**Product:** a lifting beam that mounts on forklift forks, with a central hanging point and one at each end

**Who and why**
- Yards, workshops and hire firms that must move hanging loads but have only a lift truck.
- One driver fits it. Two people carry it.

**Must fit**
- Fork blades 100 to 152 mm wide and 38 to 51 mm thick.
- Forks stay within 560 mm over their outer edges, so that trucks set up for pallets can take it.

**Loads**
- 44.5 kN (10,000 lb) on the central point, or shared equally by the two ends.
- Main structure: bending stress at rated load no more than a third of yield. No permanent set at 125 percent proof load.
- Slings must not jump off the ends, and each end must turn to line up with its sling.

**Targets**
- End hanging points at least 750 mm apart. Overall length under 1,100 mm.
- No hanging point more than 300 mm below the top faces of the forks, because lift height is short indoors.
- Mass under 40 kg.
- Secured by hand, without tools. Empty, it must not slide along the forks under a 500 N push.
- It must stay on the forks in a 0.3 g stop with full load, even if the forks are greasy and the hand fastening has been left loose.

**Environment**
- Indoors and out, in rain, with rough handling.

**Business**
- 400 a year.
- Factory cost under €450, including bought parts. No tooling that needs more than a year's sales to repay.

**Maker**
- A lifting-gear fabricator with welding, machining, forming, cutting and finishing in house or nearby. It also has foundries, forges, galvanisers and rigging wholesalers on call.

The designer's answer:

**1. What the loads ask**

There are two rated cases. Either 44.5 kN hangs in the middle, or 22.25 kN hangs at each end. The beam rests on two forks, so each fork takes 22.25 kN in both cases.

A hard stop is the third case. At 0.3 g the load pushes forward with 0.3 × 44.5 = 13.4 kN. Greasy forks at friction 0.15 hold back 6.7 kN, so something else must hold the other 6.7 kN.

**2. Straddle the forks**

A beam slung under the forks is the simplest to build. With a 51 mm fork, a 170 mm beam and 156 mm from its lower edge to the seat of the shackle, the load hangs 377 mm below the fork tops. The limit is 300 mm.

So the forks pass through the beam. Two upright side plates stand 57.15 mm apart, each with two windows, and the tops of the windows rest on the forks. The shackle's seat is then about 272 mm below the fork tops.

**3. Where the forks and hooks go**

The hook pins are 864 mm apart. The beam is 960 mm long, or 970 mm over the hook tips.

Fork centres 432 mm apart would balance the bending of the two load cases, but 152 mm forks would then measure 584 mm over their edges. I set the windows at 312 mm centres, which gives 464 mm. The price is a larger moment from the end loads: 22.25 kN × (432 − 156) mm = 6.1 kN·m, against 3.5 kN·m for the central load.

Each window is 168 × 60.3 mm. That leaves 8 mm each side of the widest fork and 9.3 mm under the thickest.

**4. Plate depth, thickness and steel**

Through the windows, two plates 9.53 mm thick and 170 mm deep have a section modulus of 87.7 cm³. The end loads give 6.1 kN·m / 87.7 cm³ = 70 MPa. The strips above and below each window also bend locally beside the fork. I estimate 116 MPa in all, still to be tested.

- S355 allows 118 MPa at a third of yield. That leaves almost nothing spare, and one hook loaded alone gives up to 159 MPa by estimate. So the plates are S500MC, which costs more and allows 167 MPa.
- S235 allows 78 MPa, so the plates would have to be about 14 mm thick. That adds over 8 kg and takes the beam past 40 kg.
- S500MC only 8 mm thick would reach 159 × 9.53 / 8 = 189 MPa with one hook loaded.

The ends taper to a 48 mm radius round each hook pin.

**5. Hanging points**

The hooks and the shackle are bought as rated units. Forging our own would need dies and type tests that 400 a year cannot carry at €450.

- **Ends:** 3 ton swivel hooks with sprung latches hang on 25.4 mm clevis pins. A boss ring welded inside each plate doubles the bearing length and cuts the free span of the pin from 57.15 to 38.1 mm. With the load at mid-span and supports 57.15 mm apart, the pin sees 22.25 kN × 57.15 mm / 4 = 318 N·m, or about 200 MPa. A grade 8 pin yields at about 896 MPa, and a third of that is 299 MPa.
- **Middle:** a 7/8 in, 6.5 ton shackle. The 3/4 in size is rated 4.75 t, or 46.6 kN, which leaves only 5 percent.
- **Lug:** S355, 19.05 mm thick and 108 mm wide, set across the beam in notches in both plates. Pin bearing is 44.5 kN / (25.4 × 19.05) = 92 MPa. The notches are open at the bottom, so the welds carry the whole load. Four runs of 8 mm fillet, 47 mm long, see about 42 MPa from the hanging load. They must also bridge the notches when the beam bends, which this sum leaves out and which must be worked out before release. Alone, the 123 mm of plate above the notches would see 6.1 kN·m / 48.1 cm³ = 127 MPa, before the peaks at the corners.

**6. Grip the fork without carrying the load**

The obvious clamp is a screw through the top of the frame, pressing on the fork. On a 38 mm fork it would jack the frame up 22 mm, and the lifted load would then stand on the screw tips at 22.25 kN each.

Instead, each fork gets a loose tension plate that slides upright beside a side plate and has its own window.

- A 3/4-10 stud runs through a nut under the plate's flange and stands on the fork.
- Turning the knob makes the nut climb 2.54 mm a turn, until the sill of the plate's window meets the underside of the fork.
- The force runs round stud, nut, plate and fork, and the lifted load stays out of it. The stud stands about 14 mm inward of the sill, so the plate also leans on its guides.
- Backed off, the plate sinks under its own weight until the nut lies on the upper web. The windows then line up.

A hand gives a 3 in knob about 8 N·m, which clamps with 3 kN, too little for a push at the beam's tip. So the knob is 4 in, for about 8 × 4 / 3 = 10.7 N·m. That works against about 2.7 mm of effective friction arm at thread and tip, which gives 4 kN. The lead angle of 2.7° is well under the friction angle, so the screw holds its setting.

A 2 in stud would bring the knob down on the flange 0.9 mm before a 38 mm fork is gripped, so the stud is 3 in.

**7. Webs that tie and guide**

Two S235 webs, 6.35 mm thick, hold the side plates apart, flush with the tops and bottoms of the windows. Notches in them guide the tension plates with 0.8 mm of play on each face and 1.5 mm at each edge. The edge play lets the frame rock about 2° under an uneven load without prying on the clamps.

A spring pin in each tension plate runs in an upright slot in the side plate and keeps the clamp captive. Travel is 42.5 mm, and the thinnest fork needs 22.3 mm.

**8. Two straps for the forgotten knob**

The clamps cannot hold 6.7 kN. Two bought straps, each rated 7.4 kN, tie the beam back to the fork carriage. A single one would pull 335 mm off centre, and with friction spent the beam would swing round on it. Their hooks clip into 19 mm holes near the ends of the rear plate. The two side plates are one part, the second turned end for end, with a hole at both ends, so the beam can go on either way round and always has two strap holes at the back.

Between jobs each strap is wound round the beam across its fork window, on both sides of the clamp's stud, and hooked into its own eye. One turn takes 2 × (170 + 76) = 492 mm of its 1,830 mm. The driver has to take it off before the fork can go in, though nothing makes him tie it to the carriage. The buyer has yet to say whether a strap that can be forgotten will do. If not, the beam needs a stop that engages by itself, which isn't in the model. The straps are drawn clipped to the rear plate, with the rest folded.

**Making it at 400 a year**

- **Side plates, bosses, lug:** laser cut. A blanking die at, say, €20,000 would add €50 to each beam in the first year. The smallest round hole in each piece is wider than the plate is thick.
- **Webs:** laser cut, with two shallow brake bends. The tabs stop 3.2 mm short of the side plate's outer face and leave a pocket for a plug weld.
- **Tension plates:** laser cut, bent and drilled for the spring pin. The inside bend radius is 8 mm, so the S355 is ordered in its cold-forming grade, S355MC.
- **Finish:** powder coat after welding, with the clamp threads masked. The 26.5 mm pin holes allow for four walls in line, weld pull and paint.
- **Bought:** hooks, shackle, knobs with studs, square nuts, clevis pins, cotters, spring pins and straps.

**Putting it together**

1. Weld two bosses to each side plate.
2. Stand the webs in one plate and add the other. Line up the holes and windows with gauge bars, then plug weld.
3. Centre the lug in its notches and weld it. Blast and coat the frame.
4. Weld the nuts to the tension plates and coat them.
5. Lower the tension plates into their notches, drive in the stop pins through the slots, and screw in the knobs.
6. Hang the hooks, push in the clevis pins and wrap the cotters.
7. Fit the shackle and both straps, then proof load.

**Check against the brief**

| Target | Verdict |
|---|---|
| Forks 100–152 × 38–51 mm | Met: windows 168 × 60.3 mm, both thicknesses gripped |
| Forks within 560 mm | Met: 464 mm, or 480 mm at the outer ends of the windows |
| Third of yield | To be tested: estimated 116 of 167 MPa in S500MC with the forks centred. Still to be worked out at the lug's notches, and for 100 mm blades at the inner ends of their windows, where the arm grows from 276 to 310 mm |
| 125 percent proof load | To be tested: estimated local peak 250 MPa against 500 MPa yield in the side plates |
| Slings kept on, ends that turn | Met: latched hooks that swivel all round |
| End points 750 mm apart, length under 1,100 mm | Met: 864 and 970 mm |
| 300 mm below the fork tops | Met: about 272 mm |
| Under 40 kg | Met: about 28 kg of plate and 9 kg of bought parts, 37 kg |
| One driver fits it, two carry it | Two carry about 18.5 kg each. Fitting alone isn't shown: the beam needs a rest that holds it upright for the forks, which isn't in the model |
| 500 N push, no tools | Met by calculation for a push at the middle: 2 clamps × 2 faces × 0.15 × 4 kN = 2.4 kN, after up to 1.6 mm of guide play. Met by calculation at the beam's tips too, where the nearer clamp sees 500 N × 636 / 312 = 1.0 kN and holds 2 × 0.15 × 4 kN = 1.2 kN. With a 3 in knob it would hold 0.9 kN |
| 0.3 g stop | To be tested: two 7.4 kN straps share 6.7 kN, and either could bear it all while the other comes taut. The driver must fit both. They stow across the fork windows, so he has to handle them first |
| Rain and rough handling | Missed on forks under about 48 mm, where an uneven load pries on the clamps until the guides get more play. The rest is to be tested: painted frame with unsealed seams, which must be sealed first |
| Tooling repaid within a year | Not costed: no dies, only a welding jig and gauge bars, still to be priced |
| €450 | Not costed, and needs quotes and shop times; served by laser cutting, one side plate used twice, and bought rated parts |

**Weak spots, of which I accept only the shackle's play**

- A full 22.25 kN on one hook alone is not a rated case. Drivers will try it, and I estimate up to 159 MPa of the 167 MPa that S500MC allows, still to be tested with one hook loaded. The frame also rocks 1 to 4° until the far sills catch the fork.
- On 38 mm forks it would rock about 3°, and 3.7° if the blades are 100 mm wide and stand at the inner ends of their windows (22.3 mm over 344 mm). The guides allow about 2°, which any fork under about 48 mm can pass (60.3 − 344 × tan 2°), so loads must be kept even on all of these. No driver can promise that, so the need is missed: the guides need more edge play, to be worked out with the slots for the stop pin and the stud, and it takes room from the tab welds.
- The shackle can shift about 9 mm each way on the lug.
- The web seams are not sealed and will be the first place to rust outdoors. They need a sealant before release.

**A beam that can still rock**

The model that follows still has the tight guides. They hold up release, because a rocking frame would pry on the clamps.

design.py (build123d, millimetres) builds the pieces and their assembly, and ends with product, the parts list, where each made piece names the folder of its shop programs. Its other words: bodies: what moves as one, the first standing still; joins: how the copies of a body hold; joints: a tree, each at 0 in the pose drawn; holds_by: the pair that keeps a setting, or hand, or load; flexible: thin and springy; stops: copies that meet at the end of a range; order: each copy with the way it comes from, and how far; show: about six seconds of the product at work; stands: false if it is held, hung or bolted down; mounted: what a wall, door or bench holds; set: formed after fitting; comes_out: pulls right out; slack: loose by nature, but captive; carries: the load of its use; yearly: how many are made in a year; spec: the ratings, loads, sizes and flows of such a product.

FILE: design.py
"""Fork-mounted lifting beam, 10,000 lb: a shackle under the middle, a swivel hook at each end, two fork clamps."""
import math

from build123d import *


RATED_LOAD = 44500  # newtons
STRAP_LOAD = 7400  # newtons: a stop at 0.3 g on greasy forks with the knobs loose pulls 6.7 kN
HAND_TORQUE = 10.7  # newton metres: a hand's full force on a 4 in knob, which clamps with 4 kN

# Side plates and bosses
SIDE_T = 9.53
GAP = 57.15  # between the side plates
DEPTH = 170
SHOULDER_X = 294  # where the taper begins
HOOK_X = 432
TIP_R = 48
PIN_HOLE_D = 26.5  # four cut holes in line, welded and coated, pass the 1 in pin
BOSS_D = 78
FORK_X = 156
WINDOW_W, WINDOW_H, WINDOW_R = 168, 60.3, 9.5  # for fork blades to 6 x 2 in
STOP_X = 57.5
STOP_SLOT_W, STOP_SLOT_H = 9.6, 51
STRAP_HOLE_X, STRAP_HOLE_Z, STRAP_HOLE_D = 335, -55, 19
TAB_PLAY, LUG_PLAY = 0.3, 0.4  # a side, for plate that is rolled over size

# Webs: set on gauge bars for welding, flush with the top and the bottom of the windows
SHEET_T = 6.35
BEND_R = 8  # a quarter over the least that the plate bears
WEB_Z = (WINDOW_H + SHEET_T) / 2
WEB_TOP = WEB_Z + SHEET_T / 2
WEB_END, WEB_SLOPE = 80, 14  # length and angle of the bent ends
TAB_XS = (-276, -23, 23, 276)  # a land beside each outer tab keeps its weld out of the guide notch
TAB_W, TAB_L = 17, 6.35  # the rest of the slot takes the plug weld
GUIDE_PLAY = 0.8  # on each face of the coated tension plate
GUIDE_END_PLAY = 1.5  # on each of its edges: an uneven load rocks the frame onto its sills without prying the clamps
STUD_SLOT_W = 24  # the studs pass through the upper web and bear on the forks

# Centre lug
LUG_T, LUG_W, LUG_CORNER_R = 19.05, 108, 6.35
LUG_TOP_Z, LUG_HOLE_Z = -38, -146
LUG_HOLE_D = 27  # for the 1 in pin of a 7/8 in shackle

# Fork clamps
THREAD_D, THREAD_PITCH = 19.05, 2.54  # 3/4-10 UNC
NUT_W, NUT_H = 28.6, 16.7  # ASME B18.2.2 square nut
CLAMP_W, CLAMP_WINDOW_R, CLAMP_CORNER_R = 214, 6.35, 6.35
CLAMP_H = 140  # stays in the lower web's notch at full lift
CLAMP_TOP = WEB_TOP + NUT_H + SHEET_T  # opened, the nut lies on the upper web and the windows line up
FLANGE_W = 38
NUT_Y = SHEET_T + NUT_W / 2
STUD_Y = GAP / 2 - GUIDE_PLAY - NUT_Y
NUT_OPENING_W = 29.5
STUD_HOLE_D = 20.6  # clears the thread; a bolt through it centres the nut for welding
LIFT = 42.5
STOP_PIN_D, STOP_PIN_L = 6.35, 25.4  # 1/4 x 1 in spring pin
STOP_PIN_Z = (STOP_SLOT_H - STOP_PIN_D) / 2 - LIFT  # the pin meets the top of its slot, and keeps the plate captive

# Locking bolts: four-arm knobs, bought with their studs
STUD_L, STUD_CHAMFER = 76.2, 2
SPIGOT_D, SPIGOT_L = 15, 24  # fast in the hub
KNOB_W, KNOB_H = 100, 45
ARM_W, ARM_TIP_H, ARM_TIP_R, ARM_ROOT_R, ARM_EDGE_R = 18, 11, 3, 3.5, 1.5
HUB_D, HUB_H, DRAFT = 28.6, 26.5, 1.5
HUB_GAP = THREAD_PITCH
HUB_Z = CLAMP_TOP + LIFT + HUB_GAP

# Clevis pins and cotters
CLEVIS_D = 25.4
CLEVIS_L, CLEVIS_CHAMFER = 101.6, 2
HEAD_D, HEAD_H, HEAD_CHAMFER, NECK_R = 30, 6.35, 0.5, 0.8
COTTER_D, COTTER_L = 4.76, 63.5  # 3/16 x 2 1/2 in
COTTER_HOLE_D, COTTER_AT = 5.2, 91.3  # from under the head

# Swivel hooks, measured from the clevis pin's axis
EYE_BAR_D, EYE_R, EYE_LEG_Z = 17, 27.5, -41
EYE_Z = (CLEVIS_D + EYE_BAR_D) / 2 - EYE_R
COLLAR_D, COLLAR_TOP_Z, COLLAR_Z = 32, -45, -60
SHANK_D, SHANK_NUT_D, SHANK_NUT_H, SWIVEL_PLAY = 18, 28, 20, 0.2
HOOK_ROWS = [  # along the hook's spine: x, z, depth, width
    (0, -60.5, 26, 24), (-4, -72, 27, 22), (-17, -87, 28, 21), (-27, -108, 29, 21), (-25, -130, 30, 22), (-12, -145, 31, 23),
    (5, -149, 31, 23), (22, -143, 30, 22), (34, -129, 27, 21), (39, -112, 21, 18), (42, -96, 15, 14), (48, -80, 9, 8)]
LATCH_X, LATCH_Z, LATCH_L, LATCH_ANGLE, LATCH_OPEN = 15, -70, 35, 18, 65
LATCH_W, LATCH_T, LATCH_R, RIVET_D = 17, 1.5, 5, 4
EAR_R, HOOK_TIP_R = 4.5, 5

# Shackle, 7/8 in, measured from its pin's axis
BOW_BAR_D, BOW_R, BOW_Z = 22.2, 47, -59
JAW, SHACKLE_EYE_D, SHACKLE_PIN_D, SHACKLE_PITCH = 36.6, 53, 25.4, 3.175  # jaw, eyes and 1-8 UNC pin to RR-C-271
SHACKLE_HOLE_D, SHACKLE_COLLAR_D, SHACKLE_COLLAR_H = 26, 35, 5
SHACKLE_TAB_L, SHACKLE_TAB_T = 20, 10

# Restraint strap: its sewn eye is choked round the truck's carriage, its hook is clipped to the beam, and its tail is pulled taut through the adjuster
SNAP_BAR_D, SNAP_R, SNAP_TIP, SNAP_NECK, SNAP_L = 14, 16, 8, 51, 80  # forged
SNAP_EYE_T, SNAP_SLOT_W, GATE_T = 10, 8, 0.8
SNAP_Y, SNAP_Z, SNAP_RISE = 35, -70, 8  # hooked round the rim of the rear plate's hole
STRAP_W, STRAP_T, STRAP_L = 25, 2, 1830  # 1 in x 6 ft
ADJUSTER_X, ADJUSTER_PITCH, ADJUSTER_BAR_D = 32, 12, 6
HANK_X, HANK_L, FOLD_GAP, STRAP_EYE_W = 56, 125, 0.4, 12  # folded as it is delivered

BEAM_Z = BOW_R + BOW_BAR_D / 2 - BOW_Z - LUG_HOLE_Z
BASE = (Align.CENTER, Align.CENTER, Align.MIN)


def make_side_plate():
    reach = math.hypot(HOOK_X - SHOULDER_X, DEPTH / 2)
    tangent = math.acos(TIP_R / reach) + math.atan2(DEPTH / 2, HOOK_X - SHOULDER_X)
    x, y = HOOK_X - TIP_R * math.cos(tangent), TIP_R * math.sin(tangent)
    with BuildPart() as plate:
        with BuildSketch():
            with BuildLine():
                Polyline((-x, y), (-SHOULDER_X, DEPTH / 2), (SHOULDER_X, DEPTH / 2), (x, y))
                ThreePointArc((x, y), (HOOK_X + TIP_R, 0), (x, -y))
                Polyline((x, -y), (SHOULDER_X, -DEPTH / 2), (-SHOULDER_X, -DEPTH / 2), (-x, -y))
                ThreePointArc((-x, -y), (-HOOK_X - TIP_R, 0), (-x, y))
            make_face()
            with GridLocations(2 * FORK_X, 0, 2, 1):
                RectangleRounded(WINDOW_W, WINDOW_H, WINDOW_R, mode=Mode.SUBTRACT)
            with GridLocations(2 * STOP_X, 0, 2, 1):
                SlotOverall(STOP_SLOT_H, STOP_SLOT_W, rotation=90, mode=Mode.SUBTRACT)
            with GridLocations(2 * HOOK_X, 0, 2, 1):
                Circle(PIN_HOLE_D / 2, mode=Mode.SUBTRACT)
            with Locations(*[(tab_x, z) for tab_x in TAB_XS for z in (-WEB_Z, WEB_Z)]):
                Rectangle(TAB_W + 2 * TAB_PLAY, SHEET_T + 2 * TAB_PLAY, mode=Mode.SUBTRACT)
            with Locations((-STRAP_HOLE_X, STRAP_HOLE_Z), (STRAP_HOLE_X, STRAP_HOLE_Z)):
                Circle(STRAP_HOLE_D / 2, mode=Mode.SUBTRACT)
            with Locations((0, LUG_TOP_Z)):
                Rectangle(LUG_T + 2 * LUG_PLAY, DEPTH, align=(Align.CENTER, Align.MAX), mode=Mode.SUBTRACT)
        extrude(amount=SIDE_T)
    return plate.part


def make_boss():
    with BuildPart() as boss:
        Cylinder(BOSS_D / 2, SIDE_T, align=BASE)
        Hole(PIN_HOLE_D / 2)
    return boss.part


def web_plan(length, upper):
    """A web from above: tabs on both edges, a guide notch for each tension plate, and in the upper one a slot for each stud."""
    with BuildSketch() as plan:
        Rectangle(length, GAP)
        with Locations(*[(x, 0) for x in TAB_XS]):
            Rectangle(TAB_W, GAP + 2 * TAB_L)
        with Locations((-FORK_X, -GAP / 2), (FORK_X, GAP / 2)):
            Rectangle(CLAMP_W + 2 * GUIDE_END_PLAY, 2 * (SHEET_T + 2 * GUIDE_PLAY), mode=Mode.SUBTRACT)
            if upper:
                SlotCenterToCenter(GAP - 2 * STUD_Y, STUD_SLOT_W, rotation=90, mode=Mode.SUBTRACT)
    return plan.sketch


def web(upper):
    x = SHOULDER_X + WEB_END * math.cos(math.radians(WEB_SLOPE))
    z = WEB_END * math.sin(math.radians(-WEB_SLOPE if upper else WEB_SLOPE))
    with BuildPart() as strip:
        with BuildSketch(Plane.XZ):
            with BuildLine():
                FilletPolyline((-x, z), (-SHOULDER_X, 0), (SHOULDER_X, 0), (x, z), radius=BEND_R + SHEET_T / 2)
            trace(line_width=SHEET_T)
        extrude(amount=GAP, both=True)
        extrude(web_plan(2 * HOOK_X, upper), amount=DEPTH, both=True, mode=Mode.INTERSECT)
    return strip.part


def make_upper_web():
    return web(upper=True)


def make_lower_web():
    return web(upper=False)


def make_lug():
    with BuildPart() as lug:
        with BuildSketch() as outline:
            Rectangle(LUG_W, LUG_TOP_Z - LUG_HOLE_Z, align=(Align.CENTER, Align.MIN))
            fillet(outline.vertices().group_by(Axis.Y)[-1], LUG_CORNER_R)
            Circle(LUG_W / 2)
            Circle(LUG_HOLE_D / 2, mode=Mode.SUBTRACT)
        extrude(amount=LUG_T)
    return lug.part


def make_tension_plate():
    """Origin: the middle of the window, on the outer face. The flange points to +y."""
    middle, top = SHEET_T / 2, CLAMP_TOP - SHEET_T / 2
    with BuildPart() as plate:
        with BuildSketch(Plane.YZ):
            with BuildLine():
                FilletPolyline((middle, CLAMP_TOP - CLAMP_H), (middle, top), (FLANGE_W, top), radius=BEND_R + middle)
            trace(line_width=SHEET_T)
        extrude(amount=CLAMP_W / 2, both=True)
        fillet(plate.edges().filter_by(Axis.Z).group_by(Axis.Y)[-1], CLAMP_CORNER_R)
        fillet(plate.edges().filter_by(Axis.Y).group_by(Axis.Z)[0], CLAMP_CORNER_R)  # leads it into the notches
        with BuildSketch(Plane.XZ):
            RectangleRounded(WINDOW_W, WINDOW_H, CLAMP_WINDOW_R)
            with Locations((FORK_X - STOP_X, STOP_PIN_Z), (STOP_X - FORK_X, STOP_PIN_Z)):
                Circle(STOP_PIN_D / 2)
        extrude(amount=-SHEET_T, mode=Mode.SUBTRACT)
        with BuildSketch(Plane.XY.offset(CLAMP_TOP)):  # the bend is cut away, so that the nut sits square in the corner
            Rectangle(NUT_OPENING_W, SHEET_T + BEND_R, align=(Align.CENTER, Align.MIN))
            with Locations((0, NUT_Y)):
                Circle(STUD_HOLE_D / 2)
        extrude(amount=-SHEET_T - BEND_R, mode=Mode.SUBTRACT)
    return plate.part


def make_knob():
    """Origin: the end of the hub."""
    rim = math.hypot(KNOB_W, ARM_W) / 2
    with BuildPart() as knob:
        with BuildSketch(Plane.XY.offset(HUB_H)) as cross:
            RectangleRounded(KNOB_W, ARM_W, ARM_TIP_R)
            RectangleRounded(ARM_W, KNOB_W, ARM_TIP_R)
            fillet(cross.vertices().sort_by_distance((0, 0, 0))[:4], ARM_ROOT_R)
        extrude(amount=KNOB_H - HUB_H, taper=DRAFT)
        with BuildSketch(Plane.XZ):  # the dome
            with BuildLine():
                TangentArc((0, KNOB_H), (rim, HUB_H + ARM_TIP_H), tangent=(1, 0))
                Polyline((rim, HUB_H + ARM_TIP_H), (rim, 0), (0, 0), (0, KNOB_H))
            make_face()
        revolve(axis=Axis.Z, mode=Mode.INTERSECT)
        for face in (0, -1):
            fillet(knob.faces().sort_by(Axis.Z)[face].outer_wire().edges(), ARM_EDGE_R)
        with BuildSketch(Plane.XY.offset(HUB_H)):
            Circle(HUB_D / 2)
        extrude(amount=-HUB_H, taper=DRAFT)
        Cylinder(SPIGOT_D / 2, SPIGOT_L, align=BASE, mode=Mode.SUBTRACT)
    return knob.part


def make_stud():
    """Origin: the shoulder under the knob."""
    with BuildPart() as stud:
        with Locations((0, 0, -STUD_L)):
            Cylinder(THREAD_D / 2, STUD_L, align=BASE)
        Cylinder(SPIGOT_D / 2, SPIGOT_L, align=BASE)
        chamfer(stud.edges().sort_by(Axis.Z)[0], STUD_CHAMFER)
    return stud.part


def make_clevis_pin():
    """Origin: under the head."""
    with BuildPart() as pin:
        with BuildSketch(Plane.XZ) as section:
            Polygon((0, -HEAD_H), (HEAD_D / 2, -HEAD_H), (HEAD_D / 2, 0), (CLEVIS_D / 2, 0), (CLEVIS_D / 2, CLEVIS_L), (0, CLEVIS_L), align=None)
            fillet(section.vertices().sort_by_distance((CLEVIS_D / 2, 0, 0))[0], NECK_R)
        revolve(axis=Axis.Z)
        chamfer(pin.edges().sort_by(Axis.Z)[0], HEAD_CHAMFER)
        chamfer(pin.edges().sort_by(Axis.Z)[-1], CLEVIS_CHAMFER)
        with Locations(Pos(0, 0, COTTER_AT) * Rot(0, 90, 0)):
            Hole(COTTER_HOLE_D / 2)
    return pin.part


def make_square_nut():
    with BuildPart() as nut:
        Box(NUT_W, NUT_W, NUT_H, align=BASE)
        Hole(THREAD_D / 2)
    return nut.part


def make_stop_pin():
    """As pressed into its hole, from z = 0 down."""
    wall = STOP_PIN_D / 5
    with BuildPart() as pin:
        with Locations((0, 0, -STOP_PIN_L / 2)):
            Cylinder(STOP_PIN_D / 2, STOP_PIN_L)
            chamfer(pin.edges().filter_by(GeomType.CIRCLE), wall, wall / 2)
            Hole(STOP_PIN_D / 2 - wall)
        with Locations((0, -STOP_PIN_D / 2, -STOP_PIN_L / 2)):
            Box(0.6 * wall, STOP_PIN_D, STOP_PIN_L, mode=Mode.SUBTRACT)
    return pin.part


def make_cotter():
    """Half-round wire along x, about the middle of the clevis pin, with its legs wrapped back round the pin."""
    gap, mouth, knee, wrap = 0.05, CLEVIS_D / 2 - 1, 0.7 * COTTER_D, (CLEVIS_D + COTTER_D) / 2 + 1
    turn = math.degrees(math.acos((knee + gap) / (wrap - knee)))
    heel = (knee - wrap) * math.sin(math.radians(turn))
    with BuildPart() as cotter:
        with BuildLine():
            shank = Line((mouth, gap), (heel, gap))
            bend = JernArc(shank @ 1, shank % 1, knee, -180 + turn)
            JernArc(bend @ 1, bend % 1, wrap, -math.degrees((COTTER_L - shank.length - bend.length) / wrap))
            foot = JernArc((mouth, gap), (1, 0), COTTER_D, 45)
            JernArc(foot @ 1, foot % 1, (foot @ 1).Y * math.sqrt(2), -135)
        with BuildSketch(Plane.YZ.offset(mouth)):
            Circle(COTTER_D / 2)
            split(bisect_by=Plane.YZ.offset(gap))
        sweep()
        mirror(about=Plane.XZ)
    return cotter.part


def make_hook_eye():
    with BuildPart() as eye:
        foot = (COLLAR_D / 4, COLLAR_Z + EYE_BAR_D / 2 + 1)
        with BuildLine(Plane.XZ):
            CenterArc((0, EYE_Z), EYE_R, 90, -90)
            FilletPolyline((EYE_R, EYE_Z), (EYE_R, EYE_LEG_Z), foot, radius=0.6 * EYE_BAR_D)
        with BuildSketch(Plane.YZ.shift_origin((0, 0, EYE_Z + EYE_R))):
            Circle(EYE_BAR_D / 2)
        sweep()
        mirror(about=Plane.YZ)
        with Locations((0, 0, COLLAR_Z)):
            Cylinder(COLLAR_D / 2, COLLAR_TOP_Z - COLLAR_Z, align=BASE)
            Cylinder(SHANK_D / 2 + SWIVEL_PLAY, COLLAR_TOP_Z - COLLAR_Z, align=BASE, mode=Mode.SUBTRACT)
        with Locations((0, 0, COLLAR_TOP_Z)):
            Cylinder(SHANK_NUT_D / 2 + 1, SHANK_NUT_H, align=BASE, mode=Mode.SUBTRACT)
    return eye.part


def make_hook():
    spine = [Vector(x, 0, z) for x, z, _, _ in HOOK_ROWS]
    ways = [Vector(0, 0, -1), *[b - a for a, b in zip(spine, spine[2:])], spine[-1] - spine[-2]]
    with BuildPart() as hook:
        for (_, _, depth, width), at, way in zip(HOOK_ROWS, spine, ways):
            with BuildSketch(Plane(at, x_dir=Vector(0, 1, 0).cross(way), z_dir=way)):
                Ellipse(depth / 2, width / 2)
        loft()
        with Locations(spine[-1]):
            Sphere(HOOK_TIP_R)
        with Locations(spine[0] - Vector(0, 0, 1)):  # the shank, with its locked nut
            Cylinder(SHANK_D / 2, COLLAR_TOP_Z - spine[0].Z + 1, align=BASE)
        with Locations((0, 0, COLLAR_TOP_Z)):
            Cylinder(SHANK_NUT_D / 2, SHANK_NUT_H, align=BASE)
        with BuildSketch(Plane.XZ):  # the ear for the latch
            SlotCenterPoint((LATCH_X / 2, LATCH_Z), (LATCH_X, LATCH_Z), 2 * EAR_R)
            with Locations((LATCH_X, LATCH_Z)):
                Circle((RIVET_D + SWIVEL_PLAY) / 2, mode=Mode.SUBTRACT)
        extrude(amount=LATCH_W / 2 - LATCH_T - SWIVEL_PLAY, both=True)
    return hook.part


def make_latch():
    """A pressed channel that hangs from its rivet, at the origin. Its torsion spring is inside."""
    back = LATCH_R + LATCH_T
    with BuildPart() as latch:
        with BuildSketch(Plane.XZ):
            Circle(LATCH_R)
            Polygon((-LATCH_R / 2, 0), (back - 2 * LATCH_T, -LATCH_L), (back, -LATCH_L), (back, LATCH_R / 2), align=None)
        extrude(amount=LATCH_W / 2, both=True)
        with Locations((LATCH_R, 0, 0)):
            Box(LATCH_L, LATCH_W - 2 * LATCH_T, 3 * LATCH_L, align=(Align.MAX, Align.CENTER, Align.CENTER), mode=Mode.SUBTRACT)
        Cylinder(RIVET_D / 2, LATCH_W + 2 * LATCH_T, rotation=(90, 0, 0))
    return latch.part


def make_shackle_bow():
    eye_x = (JAW + BOW_BAR_D) / 2
    rise = math.degrees(math.acos(JAW / 2 / BOW_R))
    with BuildPart() as bow:
        with BuildLine(Plane.XZ) as ring:
            CenterArc((0, BOW_Z), BOW_R, rise, -180 - 2 * rise)
        with BuildSketch(Plane(ring.line @ 0, z_dir=ring.line % 0)):
            Circle(BOW_BAR_D / 2)
        sweep()
        with BuildPart(Plane.YZ.offset(-eye_x), Plane.YZ.offset(eye_x)) as eyes:
            Cylinder(SHACKLE_EYE_D / 2, BOW_BAR_D)
            fillet(eyes.edges().filter_by(GeomType.CIRCLE), BOW_BAR_D / 5)
        Box(JAW, SHACKLE_EYE_D, 2 * SHACKLE_EYE_D, mode=Mode.SUBTRACT)
        Cylinder(SHACKLE_HOLE_D / 2, 2 * BOW_R, rotation=(0, -90, 0), align=BASE, mode=Mode.SUBTRACT)
        Cylinder(SHACKLE_PIN_D / 2, 2 * BOW_R, rotation=(0, 90, 0), align=BASE, mode=Mode.SUBTRACT)
    return bow.part


def make_shackle_pin():
    end = JAW / 2 + BOW_BAR_D
    with BuildPart() as pin:
        Cylinder(SHACKLE_PIN_D / 2, 2 * end, rotation=(0, 90, 0))
        chamfer(pin.edges().sort_by(Axis.X)[-1], SHACKLE_PITCH / 2)
        with BuildSketch(Plane.YZ.offset(-end)):
            Circle(SHACKLE_COLLAR_D / 2)
        extrude(amount=-SHACKLE_COLLAR_H)
        with BuildSketch(Plane.XZ):  # the flat head, with a hole for a bar
            with Locations((-end - SHACKLE_TAB_L / 2, 0)):
                RectangleRounded(SHACKLE_TAB_L, SHACKLE_PIN_D, SHACKLE_COLLAR_H)
                Circle(SHACKLE_TAB_T / 3, mode=Mode.SUBTRACT)
        extrude(amount=SHACKLE_TAB_T / 2, both=True)
    return pin.part

def make_snap_hook():
    """Origin: the middle of its bowl. The strap runs round the bar at x = SNAP_L."""
    with BuildPart() as snap:
        with BuildLine(Plane.XZ):
            Line((SNAP_TIP, SNAP_R), (0, SNAP_R))
            CenterArc((0, 0), SNAP_R, 90, 180)
            Line((0, -SNAP_R), (SNAP_NECK + SNAP_BAR_D, -SNAP_R))
        with BuildSketch(Plane((SNAP_TIP, 0, SNAP_R), z_dir=(1, 0, 0))):
            Circle(SNAP_BAR_D / 2)
        sweep()
        fillet(snap.edges().sort_by_distance((SNAP_TIP, 0, SNAP_R)).filter_by(Plane.YZ)[0], SNAP_BAR_D / 4)
        with BuildSketch(Plane.XZ):
            with Locations((SNAP_NECK, 0)):
                RectangleRounded(SNAP_L + SNAP_EYE_T / 2 - SNAP_NECK, STRAP_W + STRAP_T + 2 * SNAP_EYE_T, SNAP_EYE_T / 2, align=(Align.MIN, Align.CENTER))
            with Locations((SNAP_L - (SNAP_EYE_T + SNAP_SLOT_W) / 2, 0)):
                Rectangle(SNAP_SLOT_W, STRAP_W + STRAP_T, mode=Mode.SUBTRACT)
        extrude(amount=SNAP_EYE_T / 2, both=True)
    return snap.part


def make_snap_gate():
    """A leaf spring from the eye to the inside of the tip."""
    with BuildPart() as gate:
        with Locations((SNAP_NECK, 0, SNAP_R - SNAP_BAR_D / 2)):
            Box(SNAP_NECK - SNAP_TIP / 2, SNAP_EYE_T, GATE_T, align=(Align.MAX, Align.CENTER, Align.MAX))
    return gate.part

def make_adjuster():
    """A three-bar slide."""
    with BuildPart() as adjuster:
        with BuildSketch(*[Plane.XY.offset(side * (STRAP_W + STRAP_T + ADJUSTER_BAR_D) / 2) for side in (-1, 1)]):
            RectangleRounded(3 * ADJUSTER_PITCH, 3 * ADJUSTER_BAR_D, ADJUSTER_BAR_D / 2)
        extrude(amount=ADJUSTER_BAR_D / 2, both=True)
        with Locations(*[(n * ADJUSTER_PITCH, (1 if n else -1) * (STRAP_T + ADJUSTER_BAR_D / 2)) for n in (-1, 0, 1)]):
            Cylinder(ADJUSTER_BAR_D / 2, STRAP_W + STRAP_T)
    return adjuster.part


def make_strap():
    """Origin: the snap hook's bar. Its tail comes back through the adjuster; the rest lies in folds and ends in the sewn eye."""
    folds, pitch = round((STRAP_L - SNAP_L - HANK_X) / HANK_L) - 1, STRAP_T + FOLD_GAP
    middle = HANK_X + HANK_L / 2
    with BuildPart() as strap:
        with BuildSketch():
            RectangleRounded(SNAP_EYE_T + 2 * STRAP_T, SNAP_EYE_T + 2 * STRAP_T, STRAP_T)
            Rectangle(HANK_X + HANK_L / 2, 2 * STRAP_T, align=(Align.MIN, Align.CENTER))
            Rectangle(SNAP_EYE_T, SNAP_EYE_T, mode=Mode.SUBTRACT)
            with Locations((middle, folds * pitch / 2)):
                Rectangle(HANK_L, folds * pitch)
            with Locations(*[(middle + (-1) ** n * STRAP_T, n * pitch) for n in range(1, folds)]):
                Rectangle(HANK_L, FOLD_GAP, mode=Mode.SUBTRACT)
            with Locations((middle, folds * pitch + STRAP_EYE_W / 2 - STRAP_T)):
                SlotOverall(HANK_L, STRAP_EYE_W)
                SlotOverall(HANK_L - 2 * STRAP_T, STRAP_EYE_W - 2 * STRAP_T, mode=Mode.SUBTRACT)
        extrude(amount=STRAP_W / 2, both=True)
    return strap.part


if __name__ == "__main__":
    beam = Pos(0, 0, BEAM_Z)
    ends = [beam, beam * Rot(0, 0, 180)]  # the beam is the same turned end for end
    clamps = [end * Pos(-FORK_X, GUIDE_PLAY - GAP / 2, LIFT) for end in ends]
    knobs = [end * Pos(-FORK_X, -STUD_Y, HUB_Z) for end in ends]
    hooks = [end * Pos(-HOOK_X, 0, 0) * Rot(0, 0, 180) for end in ends]
    clevises = [beam * Pos(x, -CLEVIS_L / 2, 0) * Rot(-90, 0, turn) for x, turn in ((-HOOK_X, 180), (HOOK_X, 0))]
    shackle = beam * Pos(0, 0, LUG_HOLE_Z)
    snaps = [beam * Pos(x, SNAP_Y, SNAP_Z) * Rot(SNAP_RISE, 0, 90) for x in (-STRAP_HOLE_X, STRAP_HOLE_X)]
    upright = Rot(90, 0, 0)
    assembly = Compound(children=[
        *[end * Pos(0, -GAP / 2, 0) * upright * make_side_plate() for end in ends],  # Side plate
        *[end * Pos(x, SIDE_T - GAP / 2, 0) * upright * make_boss() for end in ends for x in (-HOOK_X, HOOK_X)],  # Boss
        beam * Pos(0, 0, WEB_Z) * make_upper_web(),  # Upper web-1
        beam * Pos(0, 0, -WEB_Z) * make_lower_web(),  # Lower web-1
        shackle * Plane.YZ.offset(-LUG_T / 2).location * make_lug(),  # Lug-1
        *[clamp * make_tension_plate() for clamp in clamps],  # Tension plate
        *[clamp * Pos(0, NUT_Y, WEB_TOP) * make_square_nut() for clamp in clamps],  # Square nut
        *[clamp * Pos(FORK_X - STOP_X, -SIDE_T - GUIDE_PLAY, STOP_PIN_Z) * upright * make_stop_pin() for clamp in clamps],  # Stop pin
        *[knob * make_knob() for knob in knobs],  # Knob
        *[knob * make_stud() for knob in knobs],  # Stud
        *[clevis * make_clevis_pin() for clevis in clevises],  # Clevis pin
        *[clevis * Pos(0, 0, COTTER_AT) * make_cotter() for clevis in clevises],  # Cotter
        *[hook * make_hook_eye() for hook in hooks],  # Hook eye
        *[hook * make_hook() for hook in hooks],  # Hook
        *[hook * Pos(LATCH_X, 0, LATCH_Z) * Rot(0, -LATCH_ANGLE, 0) * make_latch() for hook in hooks],  # Latch
        shackle * make_shackle_bow(),  # Shackle bow-1
        shackle * make_shackle_pin(),  # Shackle pin-1
        *[snap * make_snap_hook() for snap in snaps],  # Snap hook
        *[snap * make_snap_gate() for snap in snaps],  # Snap gate
        *[snap * Pos(SNAP_L + ADJUSTER_X, 0, 0) * make_adjuster() for snap in snaps],  # Adjuster
        *[snap * Pos(SNAP_L, 0, 0) * make_strap() for snap in snaps],  # Strap
    ])

SIDES = (("left", 1, -1), ("right", 2, 1))  # name, number of the copies, sign of x
DEGREES_A_MM = 360 / THREAD_PITCH
OPEN = DEGREES_A_MM * (WINDOW_H / 2 - (HUB_Z - LIFT - STUD_L))  # the plate is down, and the stud's tip is level with the top of the window
GRIP = WINDOW_H - 38  # how far a plate rises to grip the thinnest fork
UNSCREW = DEGREES_A_MM * STUD_L
PAINT = "light grey paint"
SWIVEL_HOOK = {"bought": "swivel load hook 3 ton with spring latch", "material": "alloy steel 42CrMo4", "finish": "zinc steel"}
SHACKLE = {"bought": "screw-pin anchor shackle 7/8 in, 6.5 ton", "material": "alloy steel 42CrMo4", "finish": "zinc steel"}
LOCKING_BOLT = {"bought": "four-arm knob 4 in, cast iron, with steel stud 3/4-10 UNC x 3 in, zinc-plated", "finish": "zinc steel"}
STRAP = "adjustable restraint strap 1 in x 6 ft, polyester, with forged snap hook, slide adjuster and sewn eye, 7.4 kN working, 22 kN breaking"
UP, DOWN, FRONT, REAR = [0, 0, 1], [0, 0, -1], [0, -1, 0], [0, 1, 0]


def thread(male, start, end, d=THREAD_D, pitch=THREAD_PITCH):
    return [{"male": male, "d": d, "pitch": pitch, "from": start, "to": end}]


def both(joint, value):
    return {f"{side} {joint}": value for side, _, _ in SIDES}


SHACKLE_THREAD = ([JAW / 2, 0, 0], [JAW / 2 + BOW_BAR_D, 0, 0], SHACKLE_PIN_D, SHACKLE_PITCH)

product = {
    "name": "Fork-mounted lifting beam",
    "yearly": 400,
    "pieces": {
        "Side plate": {"folder": "side_plate", "material": "structural steel S500MC", "finish": PAINT},
        "Boss": {"folder": "boss", "material": "structural steel S355", "finish": PAINT},
        "Upper web": {"folder": "upper_web", "material": "mild steel S235", "finish": PAINT},
        "Lower web": {"folder": "lower_web", "material": "mild steel S235", "finish": PAINT},
        "Lug": {"folder": "lug", "material": "structural steel S355", "finish": PAINT},
        "Tension plate": {"folder": "tension_plate", "material": "structural steel S355", "finish": PAINT},  # S355MC, the cold-forming grade, which bends to one thickness
        "Knob": {**LOCKING_BOLT, "material": "cast iron"},
        "Stud": {**LOCKING_BOLT, "material": "steel C45", "threads": thread(True, [0, 0, 0], [0, 0, -STUD_L])},
        "Clevis pin": {"bought": "clevis pin 1 x 4 in, 13/64 in cross hole, grade 8, zinc-plated and baked", "material": "alloy steel 42CrMo4", "finish": "zinc steel"},
        "Square nut": {"bought": "square nut 3/4-10 UNC, plain", "material": "mild steel S235", "finish": PAINT, "threads": thread(False, [0, 0, 0], [0, 0, NUT_H])},
        "Stop pin": {"bought": "slotted spring pin 1/4 x 1 in", "material": "spring steel", "finish": "oiled spring steel"},
        "Cotter": {"bought": "opened split pin 3/16 x 2 1/2 in, in 1 in pin, zinc-plated steel", "material": "mild steel", "finish": "zinc steel", "set": True},  # bent round the pin after fitting
        "Hook eye": SWIVEL_HOOK,
        "Hook": SWIVEL_HOOK,
        "Latch": SWIVEL_HOOK,
        "Shackle bow": {**SHACKLE, "threads": thread(False, *SHACKLE_THREAD)},
        "Shackle pin": {**SHACKLE, "threads": thread(True, *SHACKLE_THREAD)},
        "Snap hook": {"bought": STRAP, "material": "alloy steel 42CrMo4", "finish": "zinc steel"},
        "Snap gate": {"bought": STRAP, "material": "spring steel", "finish": "zinc steel", "flexible": True},
        "Adjuster": {"bought": STRAP, "material": "alloy steel 42CrMo4", "finish": "zinc steel"},
        "Strap": {"bought": STRAP, "material": "webbing", "finish": "grey fabric"},
    },
    "bodies": {
        "frame": ["Side plate-1"],
        "shackle": ["Shackle bow-1", "Shackle pin-1"],
        **{f"{side} {body}": [f"{piece}-{n}" for piece in pieces] for side, n, _ in SIDES for body, pieces in {
            "plate": ["Tension plate", "Square nut", "Stop pin"], "knob": ["Knob", "Stud"],
            "pin": ["Clevis pin", "Cotter"], "eye": ["Hook eye"], "hook": ["Hook"], "latch": ["Latch"],
            "strap": ["Snap hook", "Snap gate", "Adjuster", "Strap"]}.items()},
    },
    "joins": [
        # MIG: plug welds on the tabs, 8 mm fillets on both faces of the lug, fillets round the bosses, tacks on the nuts; no beads
        *[[piece, f"Side plate-{n}", "weld"] for piece in ("Upper web-1", "Lower web-1", "Lug-1") for n in (1, 2)],
        *[[f"Boss-{n}", f"Side plate-{(n + 1) // 2}", "weld"] for n in (1, 2, 3, 4)],
        *[[f"Square nut-{n}", f"Tension plate-{n}", "weld"] for n in (1, 2)],
        *[[f"Stop pin-{n}", f"Tension plate-{n}", "press"] for n in (1, 2)],  # the spring pin is 0.3 over size when free, and drawn as fitted
        *[[f"Cotter-{n}", f"Clevis pin-{n}", "linked"] for n in (1, 2)],  # loose in its hole, kept by its eye and its bent legs
    ],
    "joints": [
        {"name": "shackle", "type": "hinge", "on": "frame", "moves": "shackle", "at": [0, 0, BEAM_Z + LUG_HOLE_Z], "axis": [1, 0, 0], "slack": True},  # it also shifts 9 each way along its pin
        *[{"name": f"{side} strap", "type": "hinge", "on": "frame", "moves": f"{side} strap", "at": [s * STRAP_HOLE_X, SNAP_Y, BEAM_Z + SNAP_Z], "axis": [1, 0, 0], "slack": True}
          for side, _, s in SIDES],
        *[joint for side, n, s in SIDES for joint in (
            # The stud's tip stands on the fork, so that the nut climbs and draws the plate's sill up against the fork's underside.
            {"name": f"{side} clamp", "type": "slide", "on": "frame", "moves": f"{side} plate", "at": [s * FORK_X, s * STUD_Y, BEAM_Z], "axis": UP, "range": [-LIFT, 0], "holds_by": "posed"},
            {"name": f"{side} knob", "type": "screw", "on": f"{side} plate", "moves": f"{side} knob", "at": [s * FORK_X, s * STUD_Y, BEAM_Z + WEB_TOP + LIFT], "axis": UP,
             "pitch": THREAD_PITCH, "range": [-DEGREES_A_MM * HUB_GAP, UNSCREW], "comes_out": True},
            {"name": f"{side} pin", "type": "hinge", "on": "frame", "moves": f"{side} pin", "at": [s * HOOK_X, 0, BEAM_Z], "axis": REAR, "slack": True},  # it also floats 12 between cotter and head
            {"name": f"{side} swing", "type": "hinge", "on": f"{side} pin", "moves": f"{side} eye", "at": [s * HOOK_X, 0, BEAM_Z], "axis": [0, -s, 0], "slack": True},  # it also shifts and tilts between the bosses
            {"name": f"{side} swivel", "type": "hinge", "on": f"{side} eye", "moves": f"{side} hook", "at": [s * HOOK_X, 0, BEAM_Z + COLLAR_TOP_Z], "axis": UP},
            {"name": f"{side} latch", "type": "hinge", "on": f"{side} hook", "moves": f"{side} latch", "at": [s * (HOOK_X + LATCH_X), 0, BEAM_Z + LATCH_Z], "axis": [0, s, 0],
             "range": [0, LATCH_OPEN], "holds_by": [f"Latch-{n}", f"Hook-{n}"]})],  # the unit's own torsion spring shuts it
    ],
    "stops": [stop for side, n, _ in SIDES for stop in (
        {"joint": f"{side} knob", "at": -DEGREES_A_MM * HUB_GAP, "between": [f"Knob-{n}", f"Tension plate-{n}"]},
        {"joint": f"{side} clamp", "at": 0, "between": [f"Stop pin-{n}", f"Side plate-{n}"]},
        {"joint": f"{side} clamp", "at": -LIFT, "between": [f"Square nut-{n}", "Upper web-1"]},
        {"joint": f"{side} latch", "at": 0, "between": [f"Latch-{n}", f"Hook-{n}"]})],
    "order": [
        {"put": ["Side plate-1"]},
        {"put": ["Boss-1", "Boss-2"], "from": REAR, "travel": 30},
        {"put": ["Upper web-1", "Lower web-1"], "from": REAR, "travel": 80},
        {"group": "rear", "steps": [{"put": ["Side plate-2"]}, {"put": ["Boss-3", "Boss-4"], "from": FRONT, "travel": 30}]},
        {"put": ["@rear"], "from": REAR, "travel": 40},  # gauge bars through the pin holes hold plates and bosses in line
        {"put": ["Lug-1"], "from": DOWN, "travel": 60},  # centred by the jig
        *[step for side, n, s in SIDES for step in (
            {"group": f"{side} plate", "steps": [{"put": [f"Tension plate-{n}"]}, {"put": [f"Square nut-{n}"], "from": [0, -s, 0], "travel": 40}]},
            {"put": [f"@{side} plate"], "from": UP, "travel": 140},
            {"put": [f"Stop pin-{n}"], "from": [0, s, 0], "travel": 40},
            {"put": [f"Knob-{n}", f"Stud-{n}"], "from": UP, "travel": 90},  # screwed into the nut
            {"put": [f"Hook eye-{n}", f"Hook-{n}", f"Latch-{n}"], "from": [s, 0, 0], "travel": 120},
            {"put": [f"Clevis pin-{n}"], "from": FRONT, "travel": 110},
            {"put": [f"Cotter-{n}"], "from": [s, 0, 0], "travel": 70})],
        {"put": ["Shackle bow-1"], "from": DOWN, "travel": 100},
        {"put": ["Shackle pin-1"], "from": [-1, 0, 0], "travel": 100},  # screwed in until its collar seats on the near eye
        *[{"put": [f"Snap hook-{n}", f"Snap gate-{n}", f"Adjuster-{n}", f"Strap-{n}"], "path": [[0, -22, 0], [0, 0, -60]]} for n in (1, 2)],
    ],
    "show": [
        {"move": {**both("knob", OPEN), **both("clamp", -LIFT)}, "seconds": 2},
        {"move": {**both("knob", OPEN - DEGREES_A_MM * GRIP), **both("clamp", GRIP - LIFT)}, "seconds": 1.6},
        {"move": {**both("latch", LATCH_OPEN), "shackle": 45}, "seconds": 0.7},
        {"move": {**both("latch", 0), **both("swing", 30), "shackle": -45}, "seconds": 0.7},
        {"move": {**both("swivel", 360), **both("swing", 0), "shackle": 0}, "seconds": 1.2},
    ],
    "carries": [{"on": ["Shackle bow-1"], "newtons": RATED_LOAD}, {"on": ["Hook-1", "Hook-2"], "newtons": RATED_LOAD}],
    "spec": {
        "grams": 37000,
        "loads": [{"on": "Shackle bow-1", "newtons": RATED_LOAD, "way": DOWN}, *[{"on": f"Hook-{n}", "newtons": RATED_LOAD / 2, "way": DOWN} for n in (1, 2)],
                  *[{"on": f"Snap hook-{n}", "newtons": STRAP_LOAD, "way": REAR} for n in (1, 2)], *[{"joint": f"{side} knob", "newton_metres": HAND_TORQUE} for side, _, _ in SIDES]],
        "work": [{"drive": f"{side} knob", "by": "hand", "out": f"{side} knob", "travel": 40, "newtons": 1000} for side, _, _ in SIDES],
    },
    "stands": False,
    "mounted": ["Side plate-1", "Side plate-2"],  # they hang on the two forks by the tops of their windows only, and bend with 116 MPa at the rated load
}
